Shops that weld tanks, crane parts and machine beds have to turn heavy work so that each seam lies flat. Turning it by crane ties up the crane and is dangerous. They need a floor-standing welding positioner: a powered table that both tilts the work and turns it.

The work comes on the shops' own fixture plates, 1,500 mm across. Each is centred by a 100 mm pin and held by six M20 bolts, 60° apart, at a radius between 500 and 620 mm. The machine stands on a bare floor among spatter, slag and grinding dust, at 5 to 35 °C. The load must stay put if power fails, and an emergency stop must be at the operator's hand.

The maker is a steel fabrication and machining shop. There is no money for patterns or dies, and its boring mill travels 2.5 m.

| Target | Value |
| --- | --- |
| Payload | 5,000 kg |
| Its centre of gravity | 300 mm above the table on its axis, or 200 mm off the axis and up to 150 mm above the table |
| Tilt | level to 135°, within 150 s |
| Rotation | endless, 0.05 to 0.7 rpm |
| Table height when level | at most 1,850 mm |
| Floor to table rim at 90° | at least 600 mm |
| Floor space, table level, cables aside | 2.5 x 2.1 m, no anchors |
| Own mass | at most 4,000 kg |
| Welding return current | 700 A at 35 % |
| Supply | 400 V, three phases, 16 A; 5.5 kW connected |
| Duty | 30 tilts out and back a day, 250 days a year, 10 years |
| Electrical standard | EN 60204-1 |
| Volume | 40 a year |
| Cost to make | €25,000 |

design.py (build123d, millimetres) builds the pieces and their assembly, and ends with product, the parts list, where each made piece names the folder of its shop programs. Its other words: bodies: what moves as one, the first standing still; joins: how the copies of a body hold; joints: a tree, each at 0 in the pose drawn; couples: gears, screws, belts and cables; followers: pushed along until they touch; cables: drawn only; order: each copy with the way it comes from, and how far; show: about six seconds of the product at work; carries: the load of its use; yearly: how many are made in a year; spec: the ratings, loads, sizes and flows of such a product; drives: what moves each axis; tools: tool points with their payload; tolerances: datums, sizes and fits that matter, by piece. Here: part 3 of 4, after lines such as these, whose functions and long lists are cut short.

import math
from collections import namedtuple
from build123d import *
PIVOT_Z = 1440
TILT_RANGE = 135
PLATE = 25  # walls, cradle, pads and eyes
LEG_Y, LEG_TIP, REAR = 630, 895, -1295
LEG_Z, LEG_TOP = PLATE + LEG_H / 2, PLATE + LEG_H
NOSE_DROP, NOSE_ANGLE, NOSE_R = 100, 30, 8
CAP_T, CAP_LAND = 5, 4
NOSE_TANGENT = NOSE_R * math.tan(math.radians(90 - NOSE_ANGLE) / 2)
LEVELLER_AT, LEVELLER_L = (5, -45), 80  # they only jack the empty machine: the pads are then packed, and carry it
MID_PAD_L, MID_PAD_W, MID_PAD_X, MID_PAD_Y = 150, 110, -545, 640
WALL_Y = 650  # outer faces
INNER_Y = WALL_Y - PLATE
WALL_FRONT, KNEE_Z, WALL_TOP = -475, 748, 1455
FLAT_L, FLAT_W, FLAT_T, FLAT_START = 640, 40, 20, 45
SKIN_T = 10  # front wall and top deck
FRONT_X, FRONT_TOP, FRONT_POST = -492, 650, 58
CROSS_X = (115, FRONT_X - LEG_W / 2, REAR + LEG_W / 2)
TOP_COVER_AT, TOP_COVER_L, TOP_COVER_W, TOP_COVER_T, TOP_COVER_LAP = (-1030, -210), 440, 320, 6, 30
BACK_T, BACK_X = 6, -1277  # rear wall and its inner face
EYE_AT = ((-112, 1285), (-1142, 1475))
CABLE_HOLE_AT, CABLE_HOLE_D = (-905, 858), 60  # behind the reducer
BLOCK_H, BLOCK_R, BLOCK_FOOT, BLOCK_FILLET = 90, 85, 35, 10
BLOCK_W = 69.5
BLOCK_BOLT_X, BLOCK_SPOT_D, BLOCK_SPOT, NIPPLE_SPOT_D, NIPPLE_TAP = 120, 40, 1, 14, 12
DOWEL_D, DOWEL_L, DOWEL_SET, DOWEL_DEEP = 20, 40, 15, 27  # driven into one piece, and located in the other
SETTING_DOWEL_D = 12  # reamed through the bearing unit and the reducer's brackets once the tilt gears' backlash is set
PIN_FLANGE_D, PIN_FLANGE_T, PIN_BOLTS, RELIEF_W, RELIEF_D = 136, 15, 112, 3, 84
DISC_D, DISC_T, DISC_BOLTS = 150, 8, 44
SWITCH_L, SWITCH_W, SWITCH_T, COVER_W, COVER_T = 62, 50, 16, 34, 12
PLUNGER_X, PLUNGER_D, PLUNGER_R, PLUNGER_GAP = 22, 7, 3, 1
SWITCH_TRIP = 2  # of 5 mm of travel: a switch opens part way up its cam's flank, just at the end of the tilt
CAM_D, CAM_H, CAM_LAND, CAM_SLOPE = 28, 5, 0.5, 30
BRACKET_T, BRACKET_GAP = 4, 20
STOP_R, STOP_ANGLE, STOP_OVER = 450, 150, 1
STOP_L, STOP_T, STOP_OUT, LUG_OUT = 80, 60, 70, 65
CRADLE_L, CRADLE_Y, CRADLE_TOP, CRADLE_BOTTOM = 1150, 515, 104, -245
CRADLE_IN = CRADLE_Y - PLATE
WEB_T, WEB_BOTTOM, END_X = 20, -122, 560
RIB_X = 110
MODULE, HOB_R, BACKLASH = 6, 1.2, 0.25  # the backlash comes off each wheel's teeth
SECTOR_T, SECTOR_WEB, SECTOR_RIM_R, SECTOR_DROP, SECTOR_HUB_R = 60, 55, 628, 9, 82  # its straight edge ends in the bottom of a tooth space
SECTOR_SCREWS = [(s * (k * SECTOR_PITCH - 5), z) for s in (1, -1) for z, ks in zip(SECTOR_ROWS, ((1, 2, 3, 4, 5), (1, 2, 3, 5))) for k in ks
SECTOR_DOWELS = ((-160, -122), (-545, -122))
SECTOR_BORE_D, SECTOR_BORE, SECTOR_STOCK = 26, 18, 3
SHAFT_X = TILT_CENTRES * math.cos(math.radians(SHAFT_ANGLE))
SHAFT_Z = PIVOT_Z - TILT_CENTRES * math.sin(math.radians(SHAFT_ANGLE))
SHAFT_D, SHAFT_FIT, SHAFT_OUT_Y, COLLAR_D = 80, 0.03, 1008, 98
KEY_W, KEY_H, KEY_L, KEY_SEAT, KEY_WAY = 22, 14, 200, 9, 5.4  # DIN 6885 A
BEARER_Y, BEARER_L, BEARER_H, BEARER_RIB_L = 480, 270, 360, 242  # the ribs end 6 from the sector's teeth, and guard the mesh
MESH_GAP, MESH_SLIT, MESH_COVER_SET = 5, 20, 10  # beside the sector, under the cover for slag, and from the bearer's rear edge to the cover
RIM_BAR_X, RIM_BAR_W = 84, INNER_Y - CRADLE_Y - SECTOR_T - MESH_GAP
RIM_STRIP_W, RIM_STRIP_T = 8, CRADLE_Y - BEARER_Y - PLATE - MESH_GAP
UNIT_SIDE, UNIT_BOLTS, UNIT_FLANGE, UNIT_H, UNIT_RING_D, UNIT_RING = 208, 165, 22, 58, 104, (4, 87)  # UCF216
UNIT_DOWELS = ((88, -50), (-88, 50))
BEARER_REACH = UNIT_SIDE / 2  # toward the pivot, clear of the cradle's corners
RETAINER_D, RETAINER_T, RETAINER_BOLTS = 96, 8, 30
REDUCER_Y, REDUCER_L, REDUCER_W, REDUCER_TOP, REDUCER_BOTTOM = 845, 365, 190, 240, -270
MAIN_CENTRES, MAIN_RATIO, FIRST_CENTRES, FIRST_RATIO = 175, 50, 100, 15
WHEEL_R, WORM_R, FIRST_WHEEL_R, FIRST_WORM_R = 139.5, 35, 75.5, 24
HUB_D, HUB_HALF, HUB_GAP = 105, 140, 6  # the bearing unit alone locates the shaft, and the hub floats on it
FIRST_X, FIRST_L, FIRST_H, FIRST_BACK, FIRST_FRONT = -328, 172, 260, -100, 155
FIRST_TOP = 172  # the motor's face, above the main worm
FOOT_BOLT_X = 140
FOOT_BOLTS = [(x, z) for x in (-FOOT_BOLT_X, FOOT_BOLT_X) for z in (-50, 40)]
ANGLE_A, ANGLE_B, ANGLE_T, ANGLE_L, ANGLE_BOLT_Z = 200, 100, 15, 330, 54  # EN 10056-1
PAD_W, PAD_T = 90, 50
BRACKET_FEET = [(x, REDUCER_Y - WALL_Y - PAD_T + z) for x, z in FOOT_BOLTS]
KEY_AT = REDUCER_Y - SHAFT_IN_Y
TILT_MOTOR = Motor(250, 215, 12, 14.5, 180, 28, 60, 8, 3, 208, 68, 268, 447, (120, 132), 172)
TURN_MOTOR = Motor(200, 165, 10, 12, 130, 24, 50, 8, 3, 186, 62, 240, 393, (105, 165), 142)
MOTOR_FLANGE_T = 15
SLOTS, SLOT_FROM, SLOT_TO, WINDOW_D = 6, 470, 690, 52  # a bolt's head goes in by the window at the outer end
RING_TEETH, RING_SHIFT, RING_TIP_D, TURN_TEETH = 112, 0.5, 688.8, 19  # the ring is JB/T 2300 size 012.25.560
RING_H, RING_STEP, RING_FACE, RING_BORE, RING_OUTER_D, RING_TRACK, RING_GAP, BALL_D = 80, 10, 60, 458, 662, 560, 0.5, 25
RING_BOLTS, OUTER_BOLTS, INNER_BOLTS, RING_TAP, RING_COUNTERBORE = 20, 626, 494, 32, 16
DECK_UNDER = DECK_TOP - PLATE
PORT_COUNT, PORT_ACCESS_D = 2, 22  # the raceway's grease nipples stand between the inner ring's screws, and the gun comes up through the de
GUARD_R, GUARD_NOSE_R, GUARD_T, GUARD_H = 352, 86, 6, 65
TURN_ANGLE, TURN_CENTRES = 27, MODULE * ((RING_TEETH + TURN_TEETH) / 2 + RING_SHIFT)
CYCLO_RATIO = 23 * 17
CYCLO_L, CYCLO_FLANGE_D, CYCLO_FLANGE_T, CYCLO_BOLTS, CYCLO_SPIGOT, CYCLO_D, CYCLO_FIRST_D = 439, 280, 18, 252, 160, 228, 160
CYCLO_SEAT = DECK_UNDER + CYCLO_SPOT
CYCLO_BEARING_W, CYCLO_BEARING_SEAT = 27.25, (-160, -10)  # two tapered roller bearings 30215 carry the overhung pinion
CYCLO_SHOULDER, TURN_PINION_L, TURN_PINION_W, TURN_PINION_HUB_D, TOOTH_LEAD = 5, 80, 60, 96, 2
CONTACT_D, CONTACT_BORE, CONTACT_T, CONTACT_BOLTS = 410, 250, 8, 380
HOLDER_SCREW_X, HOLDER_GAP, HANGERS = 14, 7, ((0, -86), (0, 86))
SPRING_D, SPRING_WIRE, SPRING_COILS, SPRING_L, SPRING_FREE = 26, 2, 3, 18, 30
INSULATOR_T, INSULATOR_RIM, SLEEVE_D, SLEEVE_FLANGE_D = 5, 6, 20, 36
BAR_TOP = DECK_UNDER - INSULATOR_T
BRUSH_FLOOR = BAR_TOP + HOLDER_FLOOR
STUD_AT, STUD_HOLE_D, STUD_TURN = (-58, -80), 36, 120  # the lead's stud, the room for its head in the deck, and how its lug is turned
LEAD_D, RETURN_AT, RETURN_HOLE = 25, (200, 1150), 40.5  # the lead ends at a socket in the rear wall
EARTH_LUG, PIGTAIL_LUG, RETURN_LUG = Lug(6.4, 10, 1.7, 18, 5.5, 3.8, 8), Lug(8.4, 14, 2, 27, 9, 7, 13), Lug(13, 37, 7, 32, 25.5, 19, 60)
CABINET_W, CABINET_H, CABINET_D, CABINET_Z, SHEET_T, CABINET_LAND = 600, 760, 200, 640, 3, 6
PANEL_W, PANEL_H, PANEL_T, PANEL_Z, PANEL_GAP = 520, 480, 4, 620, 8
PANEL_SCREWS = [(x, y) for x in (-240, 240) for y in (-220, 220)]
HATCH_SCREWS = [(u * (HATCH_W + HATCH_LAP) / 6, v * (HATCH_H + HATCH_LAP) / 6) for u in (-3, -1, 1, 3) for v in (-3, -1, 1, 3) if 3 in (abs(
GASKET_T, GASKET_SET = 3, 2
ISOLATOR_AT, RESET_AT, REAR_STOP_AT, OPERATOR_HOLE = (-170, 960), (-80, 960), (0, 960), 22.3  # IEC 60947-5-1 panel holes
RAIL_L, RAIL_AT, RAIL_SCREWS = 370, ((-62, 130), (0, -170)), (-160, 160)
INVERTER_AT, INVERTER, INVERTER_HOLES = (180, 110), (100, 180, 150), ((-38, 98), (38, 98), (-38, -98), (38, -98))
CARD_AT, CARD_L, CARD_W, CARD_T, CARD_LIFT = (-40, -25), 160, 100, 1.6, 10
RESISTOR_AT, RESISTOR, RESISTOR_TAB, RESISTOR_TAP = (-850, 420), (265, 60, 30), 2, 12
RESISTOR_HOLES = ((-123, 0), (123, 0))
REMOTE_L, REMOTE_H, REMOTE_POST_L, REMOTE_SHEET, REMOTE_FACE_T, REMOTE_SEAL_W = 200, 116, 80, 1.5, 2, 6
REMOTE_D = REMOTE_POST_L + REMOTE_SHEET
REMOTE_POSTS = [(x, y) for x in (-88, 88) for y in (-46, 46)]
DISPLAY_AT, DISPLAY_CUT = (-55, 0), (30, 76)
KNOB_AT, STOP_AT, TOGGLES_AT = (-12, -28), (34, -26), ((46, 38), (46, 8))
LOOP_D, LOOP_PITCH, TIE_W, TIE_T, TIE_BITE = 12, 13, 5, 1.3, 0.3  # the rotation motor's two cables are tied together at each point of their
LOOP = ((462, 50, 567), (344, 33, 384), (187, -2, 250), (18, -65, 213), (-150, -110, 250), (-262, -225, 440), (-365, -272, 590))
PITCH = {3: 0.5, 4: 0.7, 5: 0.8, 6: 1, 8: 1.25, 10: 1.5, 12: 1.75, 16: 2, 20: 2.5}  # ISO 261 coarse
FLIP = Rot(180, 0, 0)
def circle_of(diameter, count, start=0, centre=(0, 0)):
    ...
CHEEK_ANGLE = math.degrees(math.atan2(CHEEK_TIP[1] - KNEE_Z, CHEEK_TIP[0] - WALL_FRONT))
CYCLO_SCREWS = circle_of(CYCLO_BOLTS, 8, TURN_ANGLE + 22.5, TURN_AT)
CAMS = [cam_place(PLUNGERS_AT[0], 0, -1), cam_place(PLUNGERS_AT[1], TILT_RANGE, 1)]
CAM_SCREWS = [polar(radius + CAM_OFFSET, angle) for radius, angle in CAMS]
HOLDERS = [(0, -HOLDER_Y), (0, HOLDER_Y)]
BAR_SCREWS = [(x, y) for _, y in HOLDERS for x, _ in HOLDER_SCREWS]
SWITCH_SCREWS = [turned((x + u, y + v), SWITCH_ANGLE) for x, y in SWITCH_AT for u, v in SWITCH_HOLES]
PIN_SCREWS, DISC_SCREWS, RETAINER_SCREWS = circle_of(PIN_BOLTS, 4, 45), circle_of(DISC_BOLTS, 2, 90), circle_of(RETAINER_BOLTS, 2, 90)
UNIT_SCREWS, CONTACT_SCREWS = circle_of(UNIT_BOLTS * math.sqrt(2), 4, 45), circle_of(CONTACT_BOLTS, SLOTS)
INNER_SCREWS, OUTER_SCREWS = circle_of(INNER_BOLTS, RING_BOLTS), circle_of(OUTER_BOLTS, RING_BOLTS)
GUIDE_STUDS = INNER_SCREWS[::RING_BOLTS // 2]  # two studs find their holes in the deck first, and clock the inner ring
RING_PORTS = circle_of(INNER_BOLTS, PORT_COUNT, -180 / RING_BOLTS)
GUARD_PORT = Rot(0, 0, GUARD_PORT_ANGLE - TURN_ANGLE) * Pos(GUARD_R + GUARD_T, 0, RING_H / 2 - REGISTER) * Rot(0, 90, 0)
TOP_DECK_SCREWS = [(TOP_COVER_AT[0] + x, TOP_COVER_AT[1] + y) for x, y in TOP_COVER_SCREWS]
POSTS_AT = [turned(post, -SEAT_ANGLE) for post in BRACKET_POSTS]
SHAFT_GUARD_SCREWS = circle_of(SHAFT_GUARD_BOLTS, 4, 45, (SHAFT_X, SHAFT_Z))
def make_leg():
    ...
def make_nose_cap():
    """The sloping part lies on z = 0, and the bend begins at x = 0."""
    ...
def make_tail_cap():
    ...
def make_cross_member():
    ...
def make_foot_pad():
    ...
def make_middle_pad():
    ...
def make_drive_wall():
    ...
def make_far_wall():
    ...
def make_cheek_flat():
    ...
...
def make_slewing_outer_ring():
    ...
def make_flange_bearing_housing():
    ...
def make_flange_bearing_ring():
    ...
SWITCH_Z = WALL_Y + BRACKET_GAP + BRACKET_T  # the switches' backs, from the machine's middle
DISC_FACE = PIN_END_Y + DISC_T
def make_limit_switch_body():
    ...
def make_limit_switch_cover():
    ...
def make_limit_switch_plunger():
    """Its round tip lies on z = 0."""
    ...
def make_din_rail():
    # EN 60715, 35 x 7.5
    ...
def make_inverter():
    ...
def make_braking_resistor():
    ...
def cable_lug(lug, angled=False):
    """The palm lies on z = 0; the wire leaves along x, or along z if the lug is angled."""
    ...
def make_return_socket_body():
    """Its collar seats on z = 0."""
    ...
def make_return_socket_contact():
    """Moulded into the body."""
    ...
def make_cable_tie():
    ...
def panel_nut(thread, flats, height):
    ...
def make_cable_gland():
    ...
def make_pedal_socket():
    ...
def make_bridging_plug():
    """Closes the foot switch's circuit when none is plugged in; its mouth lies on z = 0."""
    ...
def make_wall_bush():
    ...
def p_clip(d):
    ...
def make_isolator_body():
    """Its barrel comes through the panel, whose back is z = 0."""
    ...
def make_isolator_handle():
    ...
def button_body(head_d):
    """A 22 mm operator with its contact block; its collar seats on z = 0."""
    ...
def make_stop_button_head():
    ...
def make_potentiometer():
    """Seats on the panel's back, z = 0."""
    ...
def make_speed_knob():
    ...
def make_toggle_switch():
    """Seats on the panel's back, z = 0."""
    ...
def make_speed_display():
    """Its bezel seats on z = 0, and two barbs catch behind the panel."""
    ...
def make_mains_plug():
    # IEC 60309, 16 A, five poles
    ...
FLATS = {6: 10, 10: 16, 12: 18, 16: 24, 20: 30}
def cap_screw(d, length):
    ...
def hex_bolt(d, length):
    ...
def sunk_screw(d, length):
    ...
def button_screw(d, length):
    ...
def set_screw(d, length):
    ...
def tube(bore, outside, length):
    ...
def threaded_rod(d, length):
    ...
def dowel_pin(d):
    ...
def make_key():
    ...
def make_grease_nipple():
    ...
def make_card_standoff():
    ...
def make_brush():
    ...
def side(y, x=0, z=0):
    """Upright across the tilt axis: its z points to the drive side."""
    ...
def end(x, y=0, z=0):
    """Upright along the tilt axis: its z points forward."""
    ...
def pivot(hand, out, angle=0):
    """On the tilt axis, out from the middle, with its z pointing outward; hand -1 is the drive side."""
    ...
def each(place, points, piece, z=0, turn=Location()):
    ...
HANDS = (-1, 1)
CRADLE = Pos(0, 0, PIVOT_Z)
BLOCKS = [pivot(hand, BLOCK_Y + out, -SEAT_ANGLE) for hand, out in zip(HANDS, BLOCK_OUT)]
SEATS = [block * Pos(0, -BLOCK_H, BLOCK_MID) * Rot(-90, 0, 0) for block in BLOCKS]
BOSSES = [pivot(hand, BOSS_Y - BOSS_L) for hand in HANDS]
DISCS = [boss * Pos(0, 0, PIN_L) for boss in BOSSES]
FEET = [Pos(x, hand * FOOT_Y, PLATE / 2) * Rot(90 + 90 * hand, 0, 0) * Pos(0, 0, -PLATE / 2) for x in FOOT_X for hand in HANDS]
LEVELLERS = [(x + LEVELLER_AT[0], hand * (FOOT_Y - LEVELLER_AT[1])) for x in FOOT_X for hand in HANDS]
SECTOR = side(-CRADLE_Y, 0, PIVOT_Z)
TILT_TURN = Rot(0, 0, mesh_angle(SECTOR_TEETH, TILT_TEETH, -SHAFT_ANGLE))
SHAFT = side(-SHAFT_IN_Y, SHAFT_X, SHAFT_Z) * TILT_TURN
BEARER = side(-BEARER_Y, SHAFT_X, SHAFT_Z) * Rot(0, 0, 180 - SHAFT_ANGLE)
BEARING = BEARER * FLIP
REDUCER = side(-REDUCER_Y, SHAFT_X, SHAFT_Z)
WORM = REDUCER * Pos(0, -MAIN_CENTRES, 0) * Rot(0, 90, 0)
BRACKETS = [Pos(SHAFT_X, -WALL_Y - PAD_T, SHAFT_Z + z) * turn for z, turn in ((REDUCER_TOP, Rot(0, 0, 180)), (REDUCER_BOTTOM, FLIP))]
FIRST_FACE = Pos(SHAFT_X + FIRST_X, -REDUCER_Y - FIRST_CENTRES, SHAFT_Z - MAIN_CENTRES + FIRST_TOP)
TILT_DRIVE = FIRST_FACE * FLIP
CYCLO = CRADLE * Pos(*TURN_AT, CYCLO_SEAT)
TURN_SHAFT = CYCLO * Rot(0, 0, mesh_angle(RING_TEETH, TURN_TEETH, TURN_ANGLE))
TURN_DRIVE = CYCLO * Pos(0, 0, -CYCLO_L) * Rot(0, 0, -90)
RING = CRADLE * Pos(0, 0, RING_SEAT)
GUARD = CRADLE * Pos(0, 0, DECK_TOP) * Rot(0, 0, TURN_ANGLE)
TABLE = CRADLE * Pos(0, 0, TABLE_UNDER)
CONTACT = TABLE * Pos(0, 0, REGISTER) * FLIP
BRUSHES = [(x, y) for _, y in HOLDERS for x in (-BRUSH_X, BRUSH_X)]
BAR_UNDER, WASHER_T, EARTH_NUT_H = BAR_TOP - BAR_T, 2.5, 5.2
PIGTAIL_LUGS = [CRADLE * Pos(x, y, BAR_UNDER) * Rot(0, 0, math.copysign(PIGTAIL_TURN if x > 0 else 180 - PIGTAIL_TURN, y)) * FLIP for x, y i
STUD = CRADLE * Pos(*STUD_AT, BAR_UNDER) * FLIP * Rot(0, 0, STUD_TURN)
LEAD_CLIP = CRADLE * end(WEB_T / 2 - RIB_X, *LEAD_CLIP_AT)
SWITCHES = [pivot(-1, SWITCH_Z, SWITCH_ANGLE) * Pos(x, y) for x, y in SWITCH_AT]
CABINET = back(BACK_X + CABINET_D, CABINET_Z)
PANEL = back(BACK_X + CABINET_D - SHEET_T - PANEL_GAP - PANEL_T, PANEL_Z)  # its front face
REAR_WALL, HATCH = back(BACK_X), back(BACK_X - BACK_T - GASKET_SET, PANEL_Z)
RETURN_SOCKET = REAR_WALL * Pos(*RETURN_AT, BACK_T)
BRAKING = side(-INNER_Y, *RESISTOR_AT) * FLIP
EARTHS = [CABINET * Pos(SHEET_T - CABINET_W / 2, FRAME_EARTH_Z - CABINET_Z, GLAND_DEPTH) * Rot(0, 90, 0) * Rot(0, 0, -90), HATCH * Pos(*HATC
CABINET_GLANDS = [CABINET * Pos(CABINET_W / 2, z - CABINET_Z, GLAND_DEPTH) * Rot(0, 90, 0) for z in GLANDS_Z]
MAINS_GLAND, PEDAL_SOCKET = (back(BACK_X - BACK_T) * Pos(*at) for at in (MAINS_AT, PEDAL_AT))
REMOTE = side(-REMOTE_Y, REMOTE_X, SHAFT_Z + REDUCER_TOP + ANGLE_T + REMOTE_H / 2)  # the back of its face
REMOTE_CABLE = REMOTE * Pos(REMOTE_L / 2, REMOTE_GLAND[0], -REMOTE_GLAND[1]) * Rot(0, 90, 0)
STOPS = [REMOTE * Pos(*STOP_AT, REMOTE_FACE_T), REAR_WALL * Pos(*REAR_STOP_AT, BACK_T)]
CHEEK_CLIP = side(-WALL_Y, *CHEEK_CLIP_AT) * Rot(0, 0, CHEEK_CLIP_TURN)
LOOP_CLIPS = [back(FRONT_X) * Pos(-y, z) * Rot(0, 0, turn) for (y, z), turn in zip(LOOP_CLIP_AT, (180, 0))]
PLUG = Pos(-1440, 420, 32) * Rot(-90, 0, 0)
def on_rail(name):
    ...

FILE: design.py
def channel_ends(place, reach):
    return [place * Rot(0, 0, turn) * Pos(0, reach, 0) * Rot(90, 0, 0) for turn in (0, 180)]


def loop_way(k):
    """The heading of the loop at its point k."""
    row = [Vector(*point) for point in LOOP[max(k - 1, 0):k + 2]]
    return sum(((b - a).normalized() for a, b in zip(row, row[1:])), Vector()).normalized()


def tie_place(k):
    way = loop_way(k)
    return Location(Plane(Vector(*LOOP[k]) + (0, LOOP_PITCH / 2, 0), x_dir=Vector(0, 1, 0) - way * way.Y, z_dir=way))


def stop_place(y, angle, aside=0):
    return side(y, 0, PIVOT_Z) * Rot(0, 0, -angle) * Pos(STOP_R, -aside)


if __name__ == "__main__":
    leg, nose_cap, tail_cap, cross_member, foot_pad, middle_pad = make_leg(), make_nose_cap(), make_tail_cap(), make_cross_member(), make_foot_pad(), make_middle_pad()
    cheek_flat, seat, eye, reducer_pad, bracket, bearer_rib, lug = make_cheek_flat(), make_pillow_seat(), make_lifting_eye(), make_reducer_pad(), make_reducer_bracket(), make_bearer_rib(), make_stop_lug()
    block, bush, pin, boss, cradle_end, cradle_rib = make_pillow_block(), make_pivot_bush(), make_trunnion_pin(), make_trunnion_boss(), make_cradle_end(), make_cradle_rib()
    cam, bar_washer, earth_screw, earth_nut = make_cam(), tube(13, 24, WASHER_T), button_screw(6, 20), panel_nut(6, FLATS[6], EARTH_NUT_H)
    retainer, setting_dowel, dowel, nipple, gland, gland_nut = make_retainer(), dowel_pin(SETTING_DOWEL_D), dowel_pin(DOWEL_D), make_grease_nipple(), make_cable_gland(), panel_nut(20, 26, 5)
    lid, hub_bearing, worm_bearing, output_bearing = make_tilt_reducer_cover(), bearing_ring(HUB_D, 160, 35), bearing_ring(2 * WORM_SHAFT_R, 2 * WORM_SEAT_R, 35), bearing_ring(75, 130, CYCLO_BEARING_W)
    switch_body, switch_cover, plunger, loop_clip, button_nut = make_limit_switch_body(), make_limit_switch_cover(), make_limit_switch_plunger(), p_clip(12), panel_nut(22, 27, 6)
    big_screw, flange_screw, frame_bolt, block_bolt, washer = cap_screw(16, 60), cap_screw(12, 35), hex_bolt(20, 50), hex_bolt(20, 65), tube(21, 37, 3)
    foot_screw, disc_screw, switch_screw, clip_screw, small_screw = sunk_screw(12, 35), sunk_screw(8, 20), cap_screw(4, 20), button_screw(5, 10), button_screw(4, 8)
    cabinet_end, remote_end, cover_screw, earth_lug, pigtail_lug = make_cabinet_end(), make_remote_end(), button_screw(6, 12), cable_lug(EARTH_LUG), cable_lug(PIGTAIL_LUG)
    button, mushroom, tie = button_body(30), make_stop_button_head(), make_cable_tie()
    nose = Pos(LEG_TIP, 0, LEG_TOP - NOSE_DROP) * Rot(0, NOSE_ANGLE, 0) * Pos(-NOSE_TANGENT, 0, 0)
    along_cheek = Pos(WALL_FRONT, 0, KNEE_Z) * Rot(0, -CHEEK_ANGLE, 0) * Pos(FLAT_START + FLAT_L / 2, 0, 0)
    bolts_on_seat = [(-BLOCK_BOLT_X, 0), (BLOCK_BOLT_X, 0)]
    bolts_on_pad = [place * Pos(x, ANGLE_T, ANGLE_BOLT_Z) * Rot(-90, 0, 0) for place in BRACKETS for x in (-FOOT_BOLT_X, FOOT_BOLT_X)]

    assembly = Compound(children=[
        *[Pos(0, hand * LEG_Y, LEG_Z) * leg for hand in HANDS],  # Leg
        *[Pos(0, hand * LEG_Y, 0) * nose * nose_cap for hand in HANDS],  # Nose cap
        *[end(REAR - CAP_T, hand * LEG_Y, LEG_Z) * tail_cap for hand in HANDS],  # Tail cap
        *[Pos(x, 0, LEG_Z) * Rot(0, 0, 90) * cross_member for x in CROSS_X],  # Cross member
        *[place * foot_pad for place in FEET],  # Foot pad
        *[Pos(MID_PAD_X, hand * MID_PAD_Y, 0) * middle_pad for hand in HANDS],  # Middle pad
        *each(Pos(), LEVELLERS, set_screw(20, LEVELLER_L), LEVELLER_L + 1),  # Levelling screw
        *each(Pos(), LEVELLERS, panel_nut(20, FLATS[20], 18), PLATE),  # Levelling nut
        side(-INNER_Y) * make_drive_wall(),  # Drive wall-1
        side(WALL_Y) * make_far_wall(),  # Far wall-1
        *[Pos(0, hand * (INNER_Y - FLAT_W / 2), 0) * along_cheek * cheek_flat for hand in HANDS],  # Cheek flat
        *[place * seat for place in SEATS],  # Pillow seat
        end(FRONT_X) * make_front_wall(),  # Front wall-1
        REAR_WALL * make_rear_wall(),  # Rear wall-1
        Pos(0, 0, WALL_TOP - SKIN_T) * make_top_deck(),  # Top deck-1
        Pos(*TOP_COVER_AT, WALL_TOP) * make_top_cover(),  # Top cover-1
        *each(Pos(), TOP_DECK_SCREWS, button_screw(6, 16), WALL_TOP + TOP_COVER_T),  # Top cover screw
        *[Pos(x, hand * WALL_Y, z) * Rot(0, 0, 90 - 90 * hand) * end(-PLATE / 2) * eye for hand in HANDS for x, z in EYE_AT],  # Lifting eye
        *[place * Pos(0, -PAD_T, 0) * Rot(-90, 0, 0) * Rot(0, 0, 180) * reducer_pad for place in BRACKETS],  # Reducer pad
        BEARER * make_bearer_plate(),  # Bearer plate-1
        *[BEARER * Pos(BEARER_REACH - BEARER_L + BEARER_RIB_L / 2, (hand * (BEARER_H - WEB_T) + WEB_T) / 2, (INNER_Y - BEARER_Y + PLATE) / 2) * Rot(90, 0, 0) * bearer_rib for hand in HANDS],  # Bearer rib
        BEARER * end(BEARER_REACH - BEARER_L + MESH_COVER_SET, MESH_SLIT / 2, (INNER_Y - BEARER_Y + PLATE) / 2) * make_mesh_cover(),  # Mesh cover-1
        BEARER * end(RIM_BAR_X, 0, INNER_Y - BEARER_Y - RIM_BAR_W / 2) * make_rim_bar(),  # Rim bar-1
        BEARER * Pos(BEARER_REACH - RIM_STRIP_W / 2, 0, PLATE) * make_rim_strip(),  # Rim strip-1
        side(-WALL_Y, SHAFT_X, SHAFT_Z) * make_shaft_guard(),  # Shaft guard-1
        *each(side(-WALL_Y), SHAFT_GUARD_SCREWS, button_screw(6, 16), GUARD_T),  # Shaft guard screw
        stop_place(INNER_Y, STOP_ANGLE) * make_stop_block(),  # Stop block-1
        CABINET * make_cabinet(),  # Cabinet-1
        *[place * cabinet_end for place in channel_ends(CABINET, CABINET_H / 2 - CABINET_LAND)],  # Cabinet end
        *each(PANEL, PANEL_SCREWS, panel_nut(6, FLATS[6], 5), -PANEL_T - PANEL_GAP - SHEET_T, FLIP),  # Weld nut

        *[place * block for place in BLOCKS],  # Pillow block
        *[place * bush for place in BLOCKS],  # Pivot bush
        BLOCKS[0] * Pos(0, 0, BLOCK_W) * make_thrust_washer(),  # Thrust washer-1
        *[place * Pos(0, 0, -DOWEL_SET) * dowel for place in SEATS],  # Seat dowel
        *[copy for place in SEATS for copy in each(place, bolts_on_seat, washer, BLOCK_FOOT - BLOCK_SPOT)],  # Block washer
        *[copy for place in SEATS for copy in each(place, bolts_on_seat, block_bolt, BLOCK_FOOT - BLOCK_SPOT + 3)],  # Block bolt
        *[place * Pos(0, 0, BLOCK_H + BLOCK_R - BLOCK_SPOT) * nipple for place in SEATS],  # Grease nipple
        *each(pivot(-1, WALL_Y), POSTS_AT, tube(6.4, 12, BRACKET_GAP)),  # Bracket spacer
        pivot(-1, WALL_Y + BRACKET_GAP) * make_switch_bracket(),  # Switch bracket-1
        *each(pivot(-1, SWITCH_Z), POSTS_AT, cap_screw(6, 35)),  # Bracket screw
        *[place * switch_body for place in SWITCHES],  # Limit switch body
        *[place * switch_cover for place in SWITCHES],  # Limit switch cover
        *[place * Pos(PLUNGER_X, 0, DISC_FACE - SWITCH_Z + PLUNGER_GAP + lift) * plunger for place, lift in zip(SWITCHES, (SWITCH_TRIP, 0))],  # Limit switch plunger
        *each(pivot(-1, SWITCH_Z), SWITCH_SCREWS, switch_screw, SWITCH_T),  # Switch screw

        side(-CRADLE_IN, 0, PIVOT_Z) * make_sector_side(),  # Sector side-1
        side(CRADLE_Y, 0, PIVOT_Z) * make_far_side(),  # Far side-1
        CRADLE * Pos(0, 0, DECK_UNDER) * make_cradle_deck(),  # Cradle deck-1
        GUARD * make_gear_guard(),  # Gear guard-1
        *[end(hand * END_X - WEB_T / 2, 0, PIVOT_Z) * cradle_end for hand in HANDS],  # Cradle end
        *[end(hand * RIB_X - WEB_T / 2, 0, PIVOT_Z) * cradle_rib for hand in HANDS],  # Cradle rib
        *[place * boss for place in BOSSES],  # Trunnion boss
        *[stop_place(CRADLE_Y + LUG_OUT, angle, aside) * lug for angle, aside in ((STOP_ANGLE + STOP_OVER, STOP_T), (STOP_ANGLE - TILT_RANGE - STOP_OVER, -STOP_T))],  # Stop lug
        *[place * pin for place in BOSSES],  # Trunnion pin
        *[copy for place in BOSSES for copy in each(place, PIN_SCREWS, flange_screw, -PIN_FLANGE_T, FLIP)],  # Pin screw
        DISCS[0] * make_cam_disc(),  # Cam disc-1
        DISCS[1] * make_end_disc(),  # End disc-1
        *[DISCS[0] * Rot(0, 0, angle) * Pos(radius, 0, DISC_T) * cam for radius, angle in CAMS],  # Cam
        *each(DISCS[0], CAM_SCREWS, sunk_screw(4, 12), DISC_T + CAM_H),  # Cam screw
        *[copy for place in DISCS for copy in each(place, DISC_SCREWS, disc_screw, DISC_T)],  # Disc screw
        SECTOR * make_sector(),  # Sector-1
        *each(SECTOR, SECTOR_SCREWS, big_screw, SECTOR_WEB - SECTOR_BORE),  # Sector screw
        *each(SECTOR, SECTOR_DOWELS, dowel, -DOWEL_SET),  # Sector dowel

        SHAFT * make_tilt_shaft(),  # Tilt shaft-1
        SHAFT * Pos(SHAFT_D / 2 - KEY_SEAT, 0, KEY_AT) * Rot(0, 90, 0) * make_key(),  # Shaft key-1
        *[place * retainer for place in (SHAFT * Pos(0, 0, -1) * FLIP, TURN_SHAFT * Pos(0, 0, CYCLO_TOP + 1))],  # Retainer
        *[copy for place in (SHAFT * Pos(0, 0, -1) * FLIP, TURN_SHAFT * Pos(0, 0, CYCLO_TOP + 1)) for copy in each(place, RETAINER_SCREWS, disc_screw, RETAINER_T)],  # Retainer screw
        BEARING * make_flange_bearing_housing(),  # Flange bearing housing-1
        BEARING * make_flange_bearing_ring(),  # Flange bearing ring-1
        *each(BEARING, UNIT_SCREWS, washer, UNIT_FLANGE),  # Bearing washer
        *each(BEARING, UNIT_SCREWS, frame_bolt, UNIT_FLANGE + 3),  # Bearing bolt
        *each(BEARER, UNIT_DOWELS, setting_dowel, -UNIT_FLANGE),  # Bearing dowel

        REDUCER * make_tilt_reducer_housing(),  # Tilt reducer housing-1
        *[REDUCER * turn * lid for turn in (Rot(), FLIP)],  # Tilt reducer cover
        WORM * Pos(0, 0, WORM_BOSS) * make_tilt_reducer_worm_cap(),  # Tilt reducer worm cap-1
        *[REDUCER * turn * Pos(0, 0, 72 + RUN) * hub_bearing for turn in (Rot(), FLIP)],  # Tilt reducer hub bearing
        *[WORM * turn * Pos(0, 0, 160 + RUN) * worm_bearing for turn in (Rot(), FLIP)],  # Tilt reducer worm bearing
        REDUCER * TILT_TURN * make_tilt_reducer_hub(),  # Tilt reducer hub-1
        REDUCER * TILT_TURN * worm_wheel(WHEEL_KEYS, WHEEL_R, 52, WORM_R),  # Tilt reducer wheel-1
        WORM * make_tilt_reducer_worm(),  # Tilt reducer worm-1

        REDUCER * make_first_reducer_housing(),  # First reducer housing-1
        WORM * Pos(0, 0, FIRST_X) * worm_wheel(FIRST_WHEEL_KEYS, FIRST_WHEEL_R, 36, FIRST_WORM_R),  # First reducer wheel-1
        FIRST_FACE * make_first_reducer_worm(),  # First reducer worm-1
        *[place * bracket for place in BRACKETS],  # Reducer bracket
        *[copy for place in BRACKETS for copy in each(place, BRACKET_FEET, foot_screw, ANGLE_T)],  # Foot screw
        *[place * washer for place in bolts_on_pad],  # Pad washer
        *[place * Pos(0, 0, 3) * frame_bolt for place in bolts_on_pad],  # Pad bolt
        *[place * Pos(0, ANGLE_T, ANGLE_BOLT_Z) * Rot(90, 0, 0) * setting_dowel for place in BRACKETS],  # Pad dowel
        TILT_DRIVE * motor_housing(TILT_MOTOR),  # Tilt motor housing-1
        TILT_DRIVE * motor_stator(TILT_MOTOR),  # Tilt motor stator-1
        TILT_DRIVE * motor_rotor(TILT_MOTOR, fan=True),  # Tilt motor rotor-1
        TILT_DRIVE * motor_brake(TILT_MOTOR),  # Tilt motor brake-1
        TILT_DRIVE * motor_cowl(TILT_MOTOR),  # Tilt motor cowl-1
        *each(FIRST_FACE, circle_of(TILT_MOTOR.bolts, 4, 45), hex_bolt(12, 30), MOTOR_FLANGE_T),  # Tilt motor bolt

        CYCLO * Rot(0, 0, TURN_ANGLE) * make_rotation_reducer_housing(),  # Rotation reducer housing-1
        *[CYCLO * Pos(0, 0, z) * output_bearing for z in (CYCLO_BEARING_SEAT[1] - CYCLO_BEARING_W, CYCLO_BEARING_SEAT[0])],  # Rotation reducer bearing
        TURN_SHAFT * make_rotation_reducer_output(),  # Rotation reducer output-1
        TURN_DRIVE * FLIP * make_rotation_reducer_input(),  # Rotation reducer input-1
        *each(CRADLE, CYCLO_SCREWS, flange_screw, CYCLO_SEAT - CYCLO_FLANGE_T, FLIP),  # Reducer screw
        TURN_SHAFT * Pos(0, 0, CYCLO_SHOULDER) * make_rotation_pinion(),  # Rotation pinion-1
        TURN_DRIVE * motor_housing(TURN_MOTOR),  # Rotation motor housing-1
        TURN_DRIVE * motor_stator(TURN_MOTOR),  # Rotation motor stator-1
        TURN_DRIVE * motor_rotor(TURN_MOTOR, fan=False),  # Rotation motor rotor-1
        TURN_DRIVE * motor_brake(TURN_MOTOR),  # Rotation motor brake-1
        TURN_DRIVE * make_rotation_motor_fan(),  # Rotation motor fan-1
        TURN_DRIVE * motor_cowl(TURN_MOTOR),  # Rotation motor cowl-1
        *each(TURN_DRIVE, circle_of(TURN_MOTOR.bolts, 4, 45), hex_bolt(10, 30), -MOTOR_FLANGE_T, FLIP),  # Rotation motor bolt

        RING * make_slewing_inner_ring(),  # Slewing inner ring-1
        RING * make_slewing_outer_ring(),  # Slewing outer ring-1
        *each(RING, RING_PORTS, nipple, 0, FLIP),  # Grease nipple
        GUARD * GUARD_PORT * nipple,  # Grease nipple-5
        *each(CRADLE, [at for at in INNER_SCREWS if at not in GUIDE_STUDS], cap_screw(16, 50), DECK_UNDER, FLIP),  # Inner ring screw
        *each(RING, GUIDE_STUDS, threaded_rod(16, 80), RING_TAP - 1.5 * PITCH[16]),  # Guide stud
        *each(CRADLE, GUIDE_STUDS, panel_nut(16, FLATS[16], 14.8), DECK_UNDER, FLIP),  # Guide stud nut
        *each(RING, OUTER_SCREWS, cap_screw(16, 80), RING_STEP + RING_COUNTERBORE, FLIP),  # Outer ring screw
        TABLE * make_faceplate(),  # Faceplate-1
        CONTACT * make_contact_ring(),  # Contact ring-1
        *each(CONTACT, CONTACT_SCREWS, disc_screw, CONTACT_T),  # Contact screw
        CRADLE * Pos(0, 0, BAR_UNDER) * make_bus_bar(),  # Bus bar-1
        *each(CRADLE, HOLDERS, make_brush_holder(), BAR_TOP),  # Brush holder
        *[place * pigtail_lug for place in PIGTAIL_LUGS],  # Pigtail lug
        *each(CRADLE, BAR_SCREWS, cap_screw(8, 25), BAR_UNDER - PIGTAIL_LUG.thick, FLIP),  # Holder screw
        *each(CRADLE, BRUSHES, make_brush_spring(), BRUSH_FLOOR),  # Brush spring
        *each(CRADLE, BRUSHES, make_brush(), BRUSH_FLOOR + SPRING_L),  # Earthing brush
        *each(CRADLE, HANGERS, make_insulating_pad(), BAR_TOP),  # Insulating pad
        *each(CRADLE, HANGERS, make_insulating_sleeve(), BAR_UNDER),  # Insulating sleeve
        *each(CRADLE, HANGERS, bar_washer, BAR_UNDER - INSULATOR_T, FLIP),  # Hanger washer
        *each(CRADLE, HANGERS, hex_bolt(12, 35), BAR_UNDER - INSULATOR_T - WASHER_T, FLIP),  # Hanger bolt
        CRADLE * Pos(*STUD_AT, BAR_TOP) * hex_bolt(12, 35),  # Return bolt-1
        STUD * cable_lug(RETURN_LUG, angled=True),  # Return lug-1
        STUD * Pos(0, 0, RETURN_LUG.thick) * bar_washer,  # Return washer-1
        STUD * Pos(0, 0, RETURN_LUG.thick + WASHER_T) * panel_nut(12, FLATS[12], 10.8),  # Return nut-1
        LEAD_CLIP * p_clip(LEAD_D),  # Lead clip-1
        RETURN_SOCKET * make_return_socket_body(),  # Return socket body-1
        RETURN_SOCKET * make_return_socket_contact(),  # Return socket contact-1
        REAR_WALL * Pos(*RETURN_AT) * FLIP * panel_nut(40, 50, 8),  # Return socket nut-1

        *each(PANEL, PANEL_SCREWS, tube(6.4, 12, PANEL_GAP), -PANEL_T - PANEL_GAP),  # Panel spacer
        PANEL * Pos(0, 0, -PANEL_T) * make_control_panel(),  # Control panel-1
        *each(PANEL, PANEL_SCREWS, cap_screw(6, 20)),  # Panel screw
        *[place * Pos(0, 0, -SHEET_T) * FLIP * earth_screw for place in EARTHS],  # Earth screw
        *[place * Pos(0, 0, z) * earth_nut for z in (0, EARTH_NUT_H + EARTH_LUG.thick) for place in EARTHS],  # Earth nut
        *[place * Pos(0, 0, EARTH_NUT_H) * earth_lug for place in EARTHS],  # Earth lug
        *each(PANEL, RAIL_AT, make_din_rail()),  # Mounting rail
        *each(PANEL, PANEL_M4[:4], button_screw(4, 6), 1),  # Rail screw
        on_rail("Circuit breaker"),  # Circuit breaker-1
        on_rail("Brake breaker"),  # Brake breaker-1
        on_rail("Main contactor"),  # Main contactor-1
        on_rail("Motor protection switch"),  # Motor protection switch-1
        on_rail("Reversing contactor"),  # Reversing contactor-1
        on_rail("Power supply"),  # Power supply-1
        on_rail("Safety relay"),  # Safety relay-1
        on_rail("Phase relay"),  # Phase relay-1
        on_rail("Load relay"),  # Load relay-1
        on_rail("Terminal row"),  # Terminal row-1
        PANEL * Pos(*INVERTER_AT) * make_inverter(),  # Inverter-1
        *each(PANEL, PANEL_M4[4:], small_screw, 3),  # Inverter screw
        BRAKING * make_braking_resistor(),  # Braking resistor-1
        *each(BRAKING, RESISTOR_HOLES, clip_screw, RESISTOR_TAB),  # Resistor screw
        *each(PANEL, PANEL_M3, make_card_standoff()),  # Card standoff
        PANEL * Pos(*CARD_AT, CARD_LIFT) * make_logic_card(),  # Logic card-1
        *each(PANEL, PANEL_M3, button_screw(3, 6), CARD_LIFT + CARD_T),  # Card screw
        HATCH * make_hatch_cover(),  # Hatch cover-1
        HATCH * Pos(0, 0, -GASKET_T) * make_hatch_gasket(),  # Hatch gasket-1
        *each(HATCH, HATCH_SCREWS, cover_screw, SHEET_T),  # Hatch screw
        REAR_WALL * Pos(*ISOLATOR_AT) * make_isolator_body(),  # Isolator body-1
        REAR_WALL * Pos(*ISOLATOR_AT, BACK_T) * make_isolator_handle(),  # Isolator handle-1
        REAR_WALL * Pos(*RESET_AT, BACK_T) * button,  # Reset button-1
        REAR_WALL * Pos(*RESET_AT) * FLIP * button_nut,  # Reset button nut-1
        PEDAL_SOCKET * make_pedal_socket(),  # Foot switch socket-1
        PEDAL_SOCKET * Pos(0, 0, 6) * make_bridging_plug(),  # Bridging plug-1
        *[place * gland for place in (*CABINET_GLANDS, REMOTE_CABLE, MAINS_GLAND)],  # Cable gland
        *[place * Pos(0, 0, -sheet) * FLIP * gland_nut for place, sheet in (*((g, SHEET_T) for g in CABINET_GLANDS), (REMOTE_CABLE, REMOTE_SHEET))],  # Gland nut
        side(-WALL_Y, *CABLE_HOLE_AT) * make_wall_bush(),  # Wall bush-1
        CHEEK_CLIP * p_clip(8),  # Cheek clip-1
        *[place * loop_clip for place in LOOP_CLIPS],  # Loop clip
        *[place * Pos(0, 0, 1.6) * clip_screw for place in (CHEEK_CLIP, *LOOP_CLIPS, LEAD_CLIP)],  # Clip screw
        *[tie_place(k) * tie for k in range(len(LOOP))],  # Cable tie
        PLUG * make_mains_plug(),  # Mains plug-1

        REMOTE * Pos(0, 0, -REMOTE_D) * make_remote_case(),  # Remote case-1
        *[place * remote_end for place in channel_ends(REMOTE * Pos(0, 0, -REMOTE_D), REMOTE_H / 2)],  # Remote end
        REMOTE * make_remote_face(),  # Remote face-1
        REMOTE * Pos(0, 0, -GASKET_T) * make_remote_gasket(),  # Remote gasket-1
        *each(REMOTE, REMOTE_POSTS, panel_nut(4, 7, REMOTE_POST_L), REMOTE_SHEET - REMOTE_D),  # Remote post
        *each(REMOTE, REMOTE_POSTS, small_screw, -REMOTE_D, FLIP),  # Remote back screw
        *each(REMOTE, REMOTE_POSTS, small_screw, REMOTE_FACE_T),  # Remote face screw
        REMOTE * Pos(*DISPLAY_AT, REMOTE_FACE_T) * make_speed_display(),  # Speed display-1
        REMOTE * Pos(*KNOB_AT) * make_potentiometer(),  # Speed potentiometer-1
        REMOTE * Pos(*KNOB_AT, REMOTE_FACE_T) * panel_nut(8, 11, 2.5),  # Potentiometer nut-1
        REMOTE * Pos(*KNOB_AT, REMOTE_FACE_T + 2) * make_speed_knob(),  # Speed knob-1
        *[place * button for place in STOPS],  # Emergency stop body
        *[place * mushroom for place in STOPS],  # Emergency stop head
        *[place * Pos(0, 0, -sheet) * FLIP * button_nut for place, sheet in zip(STOPS, (REMOTE_FACE_T, BACK_T))],  # Emergency stop nut
        REMOTE * Pos(*TOGGLES_AT[0]) * make_toggle_switch(),  # Rotation toggle switch-1
        REMOTE * Pos(*TOGGLES_AT[1]) * make_toggle_switch(),  # Tilt toggle switch-1
        *each(REMOTE, TOGGLES_AT, panel_nut(6, 8, 2), REMOTE_FACE_T),  # Toggle nut
    ])


# ---------------------------------------------------------------- product

GREY, RED, UNIT_GREY = "#4d565d paint", "#d61a20 paint", "#667078 paint"
X, Y, Z = (1, 0, 0), (0, 1, 0), (0, 0, 1)
REARWARD, NEARWARD, BELOW, OFF_SEAT = (-1, 0, 0), (0, -1, 0), (0, 0, -1), (1, 0, 1)


def copies(name, count, first=1):
    return [f"{name}-{k}" for k in range(first, first + count)]


def ones(*names):
    return [f"{name}-1" for name in names]


def spot(place, x=0, y=0, z=0):
    return [round(v, 2) for v in (place * Pos(x, y, z)).position]


def thread(place, d, length, male=False, pitch=None):
    """Runs along -z of the place."""
    return {"male": male, "d": d, "pitch": pitch or PITCH[d], "from": spot(place), "to": spot(place, z=-length)}


def threads(points, z, d, length, turn=Location(), pitch=None):
    return [thread(Pos(x, y, z) * turn, d, length, pitch=pitch) for x, y in points]


def made(name, material, finish, **more):
    return {name: {"folder": name.lower().replace(" ", "_"), "material": material, "finish": finish, **more}}


def bought(name, sold_as, finish=None, **more):
    return {name: {"bought": sold_as, **({"finish": finish} if finish else {}), **more}}


def unit(sold_as, *parts):
    """The parts of one bought unit: name, finish, material, grams and any threads."""
    return {name: {"bought": sold_as, "finish": finish, "material": material, "grams": grams, **({"threads": rest[0]} if rest else {})} for name, finish, material, grams, *rest in parts}


S235, S355, CRMO, DC01, IRON, ALU, STEEL = "mild steel S235", "structural steel S355", "alloy steel 42CrMo4", "steel DC01", "cast iron", "aluminium A380", "steel"

# Paint is kept off the faceplate's work face, the contact ring's seat and the earth studs, which carry current; one finish a piece
# 42CrMo4 is bought quenched and tempered; the tilt shaft's pinion teeth are induction hardened once cut
MADE = {
    **made("Leg", S355, GREY), **made("Cross member", S355, GREY), **made("Nose cap", S235, GREY), **made("Tail cap", S235, GREY),
    **made("Foot pad", S235, GREY, threads=threads([LEVELLER_AT], PLATE, 20, PLATE)), **made("Middle pad", S235, GREY), **made("Drive wall", S355, GREY), **made("Far wall", S355, GREY),
    **made("Cheek flat", S235, GREY), **made("Pillow seat", S355, GREY), **made("Front wall", S235, GREY), **made("Rear wall", S235, GREY),
    **made("Top deck", S235, GREY), **made("Lifting eye", S355, GREY), **made("Reducer pad", S235, GREY), **made("Reducer bracket", S235, GREY),
    **made("Bearer plate", S355, GREY), **made("Bearer rib", S235, GREY), **made("Stop block", S355, GREY), **made("Cabinet", DC01, GREY),
    **made("Mesh cover", S235, GREY), **made("Rim bar", S235, GREY), **made("Rim strip", S235, GREY), **made("Shaft guard", S235, GREY),
    **made("Pillow block", S355, GREY), **made("Pivot bush", "phosphor bronze", "bronze"), **made("Switch bracket", S235, "black paint"),
    **made("Sector side", S355, GREY), **made("Far side", S355, GREY), **made("Cradle deck", S355, GREY), **made("Cradle end", S235, GREY),
    **made("Cradle rib", S235, GREY), **made("Trunnion boss", S355, GREY), **made("Stop lug", S355, GREY), **made("Trunnion pin", CRMO, "steel"),
    **made("Cam disc", S235, GREY), **made("End disc", S235, GREY), **made("Cam", "steel C45", "blackened steel"), **made("Sector", CRMO, RED),
    **made("Tilt shaft", CRMO, UNIT_GREY), **made("Gear guard", S235, GREY), **made("Top cover", S235, GREY),
    **made("Retainer", S235, "zinc steel"), **made("Rotation pinion", CRMO, "blackened steel"), **made("Faceplate", S355, RED),
    **made("Contact ring", "copper", "copper"), **made("Bus bar", "copper", "copper"), **made("Brush holder", "brass C360", "brass"),
    **made("Brush spring", "stainless steel 304", "stainless steel"), **made("Insulating pad", "phenolic laminate", "#6b3f22 plastic"),
    **made("Insulating sleeve", "phenolic laminate", "#6b3f22 plastic"), **made("Control panel", "galvanised steel DX51D", "zinc steel"),
    **made("Hatch cover", DC01, GREY), **made("Logic card", "FR4", "green"), **made("Remote case", DC01, GREY), **made("Remote face", DC01, "#eceae4 paint"),
    **made("Thrust washer", "phosphor bronze", "bronze"), **made("Cabinet end", DC01, GREY), **made("Remote end", DC01, GREY),
    **made("Hatch gasket", "foam", "black rubber"), **made("Remote gasket", "foam", "black rubber"),
}

TILT_REDUCER = f"double worm reducer {FIRST_CENTRES}/{MAIN_CENTRES}, {FIRST_RATIO} x {MAIN_RATIO} to 1, 3050 N m, hollow shaft 80, IEC 100 B5 input, self-locking"
FOOT_THREADS = [thread(Pos(x, top, z) * Rot(way, 0, 0), 12, 26) for top, way in ((REDUCER_TOP, -90), (REDUCER_BOTTOM, 90)) for x, z in FOOT_BOLTS]
FIRST_THREADS = [thread(Pos(FIRST_X, FIRST_TOP - MAIN_CENTRES, FIRST_CENTRES) * Rot(-90, 0, 0) * Pos(x, y), 12, MOTOR_FLANGE_T) for x, y in circle_of(TILT_MOTOR.bolts, 4, 45)]

BOUGHT = {
    **unit(TILT_REDUCER,
           ("Tilt reducer housing", UNIT_GREY, IRON, 92000, FOOT_THREADS), ("Tilt reducer cover", UNIT_GREY, IRON, 11000), ("Tilt reducer worm cap", UNIT_GREY, IRON, 2200),
           ("Tilt reducer hub bearing", "steel", STEEL, 2400), ("Tilt reducer worm bearing", "steel", STEEL, 1000), ("Tilt reducer hub", UNIT_GREY, STEEL, 15000),
           ("Tilt reducer wheel", "bronze", "phosphor bronze", 11000), ("Tilt reducer worm", "steel", STEEL, 10500),
           ("First reducer housing", UNIT_GREY, IRON, 31000, FIRST_THREADS), ("First reducer wheel", "bronze", "phosphor bronze", 4800), ("First reducer worm", "steel", STEEL, 3000)),
    **unit("three-phase brake motor IEC 100L B5, 400 V, 3 kW, 1430 rpm, 20 N m, spring brake 32 N m, IP55",
           ("Tilt motor housing", UNIT_GREY, ALU, 8500), ("Tilt motor stator", "copper", STEEL, 12500), ("Tilt motor rotor", "steel", STEEL, 8500),
           ("Tilt motor brake", "blackened steel", STEEL, 4200), ("Tilt motor cowl", UNIT_GREY, STEEL, 1300)),
    **unit(f"two-stage cycloidal reducer {CYCLO_RATIO} to 1, 2000 N m, flange 280, heavy-duty output on tapered roller bearings for 50 kN radial, 42CrMo4 shaft splined 8 x 56 x 65, IEC 90 B5 input, grease-filled",
           ("Rotation reducer housing", UNIT_GREY, IRON, 43000, threads(circle_of(TURN_MOTOR.bolts, 4, 45 - TURN_ANGLE), -CYCLO_L, 10, MOTOR_FLANGE_T, FLIP)),
           ("Rotation reducer bearing", "steel", STEEL, 1500), ("Rotation reducer output", "steel", STEEL, 22000, threads(RETAINER_SCREWS, CYCLO_TOP, 8, 20)),
           ("Rotation reducer input", "steel", STEEL, 6500)),
    **unit("three-phase brake motor IEC 90L B5, 400 V, 1.5 kW, 1420 rpm, 10 N m, spring brake 16 N m, forced fan 230 V 30 W, IP55",
           ("Rotation motor housing", UNIT_GREY, ALU, 6000), ("Rotation motor stator", "copper", STEEL, 8000), ("Rotation motor rotor", "steel", STEEL, 5500),
           ("Rotation motor brake", "blackened steel", STEEL, 2800), ("Rotation motor fan", "black plastic", "PA6", 900), ("Rotation motor cowl", UNIT_GREY, STEEL, 1100)),
    **unit(f"four-point ball slewing ring bearing 012.25.560, outer teeth module {MODULE} x {RING_TEETH}, sealed, inner ring tapped, with M6 grease ports in its mounting face, outer ring counterbored",
           ("Slewing inner ring", "blackened steel", STEEL, 43000, threads(INNER_SCREWS, 0, 16, RING_TAP, FLIP) + threads(RING_PORTS, 0, 6, NIPPLE_TAP, FLIP)),
           ("Slewing outer ring", "blackened steel", STEEL, 53000)),
    **unit("flanged ball bearing unit UCF216, bore 80", ("Flange bearing housing", UNIT_GREY, IRON, 5200), ("Flange bearing ring", "steel", STEEL, 2400)),
    **unit("plunger limit switch, 1 NC + 1 NO, 24 V 3 A, IP67, trips at 2 of 5 mm",
           ("Limit switch body", "black plastic", "PA6", 90), ("Limit switch cover", "#c9ccce plastic", "PA6", 30), ("Limit switch plunger", "steel", STEEL, 6)),
    **unit("lockable main isolator switch, 3 poles, 400 V 25 A, with N and PE terminals", ("Isolator body", "grey plastic", "PA6", 130), ("Isolator handle", "red plastic", "PA6", 70)),
    **unit("emergency stop button 22 mm, 2 NC, 24 V 6 A", ("Emergency stop body", "black plastic", "PA6", 55), ("Emergency stop head", "red plastic", "PA6", 12)),
    **unit("insulated welding panel socket 800 A, bush M40x1.5, crimp barrel for 185 mm2",
           ("Return socket body", "black plastic", "PA6", 60, [thread(Pos(), 40, 24, male=True, pitch=1.5)]), ("Return socket contact", "brass", "brass", 300)),

    # Bolts and studs are 10.9 and cap screws 12.9; all on the cradle, the table and the shafts go in with thread lock
    **bought("Levelling screw", f"ISO4026 M20x{LEVELLER_L}", "blackened steel"), **bought("Levelling nut", "ISO4032 M20", GREY),
    **bought("Seat dowel", "ISO2338 20x40"), **bought("Sector dowel", "ISO2338 20x40"), **bought("Bearing dowel", "ISO2338 12x40"), **bought("Pad dowel", "ISO2338 12x40"),
    **bought("Block bolt", "ISO4017 M20x65", GREY), **bought("Block washer", "ISO7089 M20", GREY),
    **bought("Bearing bolt", "ISO4017 M20x50"), **bought("Bearing washer", "ISO7089 M20"),
    **bought("Pad bolt", "ISO4017 M20x50", GREY), **bought("Pad washer", "ISO7089 M20", GREY), **bought("Foot screw", "ISO10642 M12x35", GREY),
    **bought("Sector screw", "ISO4762 M16x60", RED), **bought("Inner ring screw", "ISO4762 M16x50"), **bought("Outer ring screw", "ISO4762 M16x80"),
    **bought("Guide stud", "ROD M16x80"), **bought("Guide stud nut", "ISO4032 M16"),
    **bought("Pin screw", "ISO4762 M12x35"), **bought("Reducer screw", "ISO4762 M12x35"),
    **bought("Disc screw", "ISO10642 M8x20"), **bought("Retainer screw", "ISO10642 M8x20"), **bought("Contact screw", "ISO10642 M8x20"), **bought("Cam screw", "ISO10642 M4x12"),
    **bought("Tilt motor bolt", "ISO4017 M12x30"), **bought("Rotation motor bolt", "ISO4017 M10x30"),
    **bought("Holder screw", "ISO4762 M8x25"), **bought("Hanger bolt", "ISO4017 M12x35"), **bought("Hanger washer", "ISO7089 M12"),
    **bought("Return bolt", "ISO4017 M12x35"), **bought("Return washer", "ISO7089 M12"), **bought("Return nut", "ISO4032 M12"),
    **bought("Bracket screw", "ISO4762 M6x35"), **bought("Panel screw", "ISO4762 M6x20"), **bought("Switch screw", "ISO4762 M4x20"),
    **bought("Earth screw", "ISO7380 M6x20", "zinc steel"), **bought("Earth nut", "ISO4032 M6", "zinc steel"), **bought("Hatch screw", "ISO7380 M6x12"), **bought("Top cover screw", "ISO7380 M6x16", GREY), **bought("Shaft guard screw", "ISO7380 M6x16", GREY),
    **bought("Clip screw", "ISO7380 M5x10"), **bought("Resistor screw", "ISO7380 M5x10"), **bought("Card screw", "ISO7380 M3x6"),
    **bought("Rail screw", "ISO7380 M4x6"), **bought("Inverter screw", "ISO7380 M4x8"), **bought("Remote back screw", "ISO7380 M4x8"), **bought("Remote face screw", "ISO7380 M4x8"),
    **bought("Weld nut", "hexagon weld nut DIN 929 M6, mild steel", GREY, material=S235, grams=2.5, threads=[thread(Pos(0, 0, 5), 6, 5)]),
    **bought("Shaft key", "parallel key DIN6885 A 22 x 14 x 200, steel C45", "steel", material=STEEL, grams=470),
    **bought("Grease nipple", "grease nipple DIN 71412 A M6", "zinc steel", material=STEEL, grams=3, threads=[thread(Pos(), 6, 5.5, male=True)]),
    **bought("Bracket spacer", f"round spacer M6 x {BRACKET_GAP}, steel", "zinc steel", material=STEEL, grams=11),
    **bought("Panel spacer", f"round spacer M6 x {PANEL_GAP}, steel", "zinc steel", material=STEEL, grams=6),
    **bought("Card standoff", "brass spacer bolt M3, 10 high, with a 6 mm stud", "brass", material="brass", grams=2,
             threads=[thread(Pos(), 3, 6, male=True), thread(Pos(0, 0, CARD_LIFT), 3, 7)]),
    **bought("Remote post", f"brass spacer bolt M4, {REMOTE_POST_L} long, tapped at both ends", "brass", material="brass", grams=19, threads=[thread(Pos(0, 0, REMOTE_POST_L), 4, REMOTE_POST_L)]),
    **bought("Earthing brush", "copper-graphite earthing brush 30 mm, 200 A, with a pigtail of 25 mm2", "#7a4a33 plastic", material="graphite", grams=100),
    **bought("Pigtail lug", "bare ring terminal 25 mm2, M8", "tin", material="copper", grams=6.6), **bought("Earth lug", "bare ring terminal 6 mm2, M6", "tin", material="copper", grams=2.1),
    **bought("Return lug", "tubular cable lug 185 mm2, M12, angled 90 degrees", "tin", material="copper", grams=190),
    **bought("Return socket nut", "panel nut M40x1.5", "black plastic", material="PA6", grams=9, threads=[thread(Pos(0, 0, 8), 40, 8, pitch=1.5)]),
    **bought("Mounting rail", "top-hat rail EN 60715 35 x 7.5", "zinc steel", material=STEEL, grams=120),
    **bought("Circuit breaker", "circuit breaker, 3 poles, 400 V C16", "#d9d9d4 plastic", material="PA6", grams=350),
    **bought("Brake breaker", "circuit breaker, 1 pole, 230 V C2", "#d9d9d4 plastic", material="PA6", grams=120),
    **bought("Safety relay", "safety relay 24 V DC, two channels with cross-fault detection, monitored reset and feedback loop, 3 NO 6 A", "#e3c01c plastic", material="PA6", grams=190),
    **bought("Phase relay", "phase sequence and phase failure relay 400 V, 2 changeover contacts", "#d9d9d4 plastic", material="PA6", grams=130),
    **bought("Load relay", "motor load monitor 400 V 10 A, trips on true power in 0.1 s, 2 changeover contacts", "#d9d9d4 plastic", material="PA6", grams=300),
    **bought("Main contactor", "contactor, 3 poles, 400 V 25 A, with mirror contact, coil 24 V DC", "#8d9296 plastic", material="PA6", grams=520),
    **bought("Motor protection switch", "motor protection switch 400 V, 5.5 to 8 A", "#8d9296 plastic", material="PA6", grams=340),
    **bought("Reversing contactor", "reversing contactor pair, interlocked, 400 V 12 A, with mirror contacts, coils 24 V DC", "#8d9296 plastic", material="PA6", grams=1000),
    **bought("Power supply", "rail power supply 230 V to 24 V DC 5 A", "aluminium", material="aluminium", grams=600),
    **bought("Terminal row", "row of rail terminals 400 V 32 A, with earth terminals and a brake rectifier", "#9a9d9f plastic", material="PA6", grams=450),
    **bought("Inverter", "frequency inverter 400 V 2.2 kW 5.6 A, with braking chopper and safe torque off", "#2f3336 plastic", material="PC", grams=1700),
    **bought("Braking resistor", "aluminium-cased braking resistor 250 Ohm 400 W, IP65, with thermal switch", "aluminium", material="aluminium", grams=850),
    **bought("Reset button", "push button 22 mm, 1 NO, 24 V 6 A", "blue plastic", material="PA6", grams=45, threads=[thread(Pos(), 22, 13, male=True, pitch=1)]),
    **{name: {"bought": "panel nut M22x1", "finish": "black plastic", "material": "PA6", "grams": 3, "threads": [thread(Pos(0, 0, 6), 22, 6, pitch=1)]} for name in ("Reset button nut", "Emergency stop nut")},
    **bought("Foot switch socket", "circular panel socket M20, 4 poles, 24 V 5 A", "nickel", material="brass", grams=35,
             threads=[thread(Pos(), 20, 14, male=True, pitch=1.5), thread(Pos(0, 0, 16), 20, 10, male=True, pitch=1)]),
    **bought("Bridging plug", "circular screw plug M20x1, 4 poles, two of them bridged", "nickel", material="brass", grams=40, threads=[thread(Pos(0, 0, 10), 20, 10, pitch=1)]),
    **bought("Cable gland", "cable gland M20x1.5 for 7 to 13 mm, IP68", "#3a3d40 plastic", material="PA6", grams=12, threads=[thread(Pos(), 20, 10, male=True, pitch=1.5)]),
    **bought("Gland nut", "gland lock nut M20x1.5", "#3a3d40 plastic", material="PA6", grams=3, threads=[thread(Pos(0, 0, 5), 20, 5, pitch=1.5)]),
    **bought("Wall bush", "snap-in cable grommet for a 60 mm hole", "black rubber", material="rubber", grams=20),
    **bought("Cheek clip", "rubber-lined cable clamp for 8 mm", "black rubber", material=STEEL, grams=6),
    **bought("Loop clip", "rubber-lined cable clamp for 12 mm", "black rubber", material=STEEL, grams=7),
    **bought("Lead clip", "rubber-lined cable clamp for 25 mm", "black rubber", material=STEEL, grams=14),
    **bought("Cable tie", "nylon cable tie 5 x 150, drawn tight round two cables", "white plastic", material="PA6", grams=0.7),
    **bought("Mains plug", "mains plug IEC 60309 400 V 16 A, 3P + N + PE", "red plastic", material="PA6", grams=190),
    **bought("Speed display", "LED panel meter 0 to 10 V, supply 24 V", "#7c1a1c plastic", material="PC", grams=45),
    **bought("Speed potentiometer", "ten-turn potentiometer 10 kOhm, bush M8x0.75", "#2b4f8a plastic", material="PA6", grams=22, threads=[thread(Pos(0, 0, 8), 8, 8, male=True, pitch=0.75)]),
    **bought("Potentiometer nut", "thin panel nut M8x0.75, brass", "nickel", material="brass", grams=1, threads=[thread(Pos(0, 0, 2.5), 8, 2.5, pitch=0.75)]),
    **bought("Speed knob", "push-on knob 26 mm for a 6 mm shaft", "black plastic", material="ABS", grams=7),
    **{f"{axis} toggle switch": {"bought": f"toggle switch {action}, 24 V 3 A, bush M6x0.75", "finish": "nickel", "material": STEEL, "grams": 6, "threads": [thread(Pos(0, 0, 9), 6, 9, male=True, pitch=0.75)]}
       for axis, action in (("Rotation", "on-off-on"), ("Tilt", "(on)-off-(on), sprung to off"))},
    **bought("Toggle nut", "thin panel nut M6x0.75, hexagon 8, 2 thick, brass", "nickel", material="brass", grams=0.4, threads=[thread(Pos(0, 0, 2), 6, 2, pitch=0.75)]),
}
BOUGHT["Emergency stop body"]["threads"] = BOUGHT["Reset button"]["threads"]

TILT_REDUCER_PARTS = [*ones("Tilt reducer housing", "Tilt reducer worm cap", "Tilt reducer hub", "Tilt reducer wheel", "Tilt reducer worm", "First reducer housing", "First reducer wheel", "First reducer worm"),
                      *copies("Tilt reducer cover", 2), *copies("Tilt reducer hub bearing", 2), *copies("Tilt reducer worm bearing", 2)]
TILT_MOTOR_PARTS = ones("Tilt motor housing", "Tilt motor stator", "Tilt motor rotor", "Tilt motor brake", "Tilt motor cowl")
TURN_REDUCER_CASE = ["Rotation reducer housing-1", *copies("Rotation reducer bearing", 2)]
TURN_MOTOR_CASE = ones("Rotation motor housing", "Rotation motor stator", "Rotation motor brake", "Rotation motor fan", "Rotation motor cowl")
SCREWS_IN_SECTOR, SCREWS_IN_RING = copies("Sector screw", len(SECTOR_SCREWS)), copies("Inner ring screw", RING_BOLTS - len(GUIDE_STUDS))
RING_NIPPLES = copies("Grease nipple", PORT_COUNT, 3)

BODIES = {
    "frame": copies("Leg", 2),
    "cradle": [*ones("Sector side", "Far side", "Cradle deck", "Gear guard", "Cam disc", "End disc", "Sector", "Slewing inner ring", "Bus bar", "Return washer", "Return bolt", "Return lug", "Return nut", "Lead clip"), "Clip screw-4",
               *(copy for name in ("Cradle end", "Cradle rib", "Trunnion boss", "Stop lug", "Trunnion pin", "Cam", "Cam screw", "Sector dowel", "Insulating pad", "Brush holder", "Insulating sleeve", "Hanger washer", "Hanger bolt", "Guide stud", "Guide stud nut") for copy in copies(name, 2)),
               *(copy for name in ("Disc screw", "Rotation motor bolt", "Holder screw", "Brush spring", "Earthing brush", "Pigtail lug") for copy in copies(name, 4)),
               *copies("Pin screw", 8), *copies("Reducer screw", 8), *SCREWS_IN_SECTOR, *SCREWS_IN_RING, *TURN_REDUCER_CASE, *TURN_MOTOR_CASE, *RING_NIPPLES, "Grease nipple-5"],
    "table": [*ones("Faceplate", "Slewing outer ring", "Contact ring"), *copies("Outer ring screw", RING_BOLTS), *copies("Contact screw", SLOTS)],
    "tilt shaft": [*ones("Tilt shaft", "Shaft key", "Retainer", "Flange bearing ring", "Tilt reducer hub", "Tilt reducer wheel"), *copies("Retainer screw", 2)],
    "tilt worm": ones("Tilt reducer worm", "First reducer wheel"),
    "tilt rotor": ones("Tilt motor rotor", "First reducer worm"),
    "rotation shaft": [*ones("Rotation reducer output", "Rotation pinion"), "Retainer-2", *copies("Retainer screw", 2, 3)],
    "rotation rotor": ones("Rotation motor rotor", "Rotation reducer input"),
    "level plunger": ["Limit switch plunger-1"],
    "end plunger": ["Limit switch plunger-2"],
}


def welds(first, *others):
    """MAG fillet welds; the weld nuts are projection welded, and the remote's case is TIG welded."""
    return [[first, other, "weld"] for other in others]


SIDES = (("Leg-1", "Drive wall-1", 1), ("Leg-2", "Far wall-1", 2))
CRADLE_WEBS = [*copies("Cradle end", 2), *copies("Cradle rib", 2)]
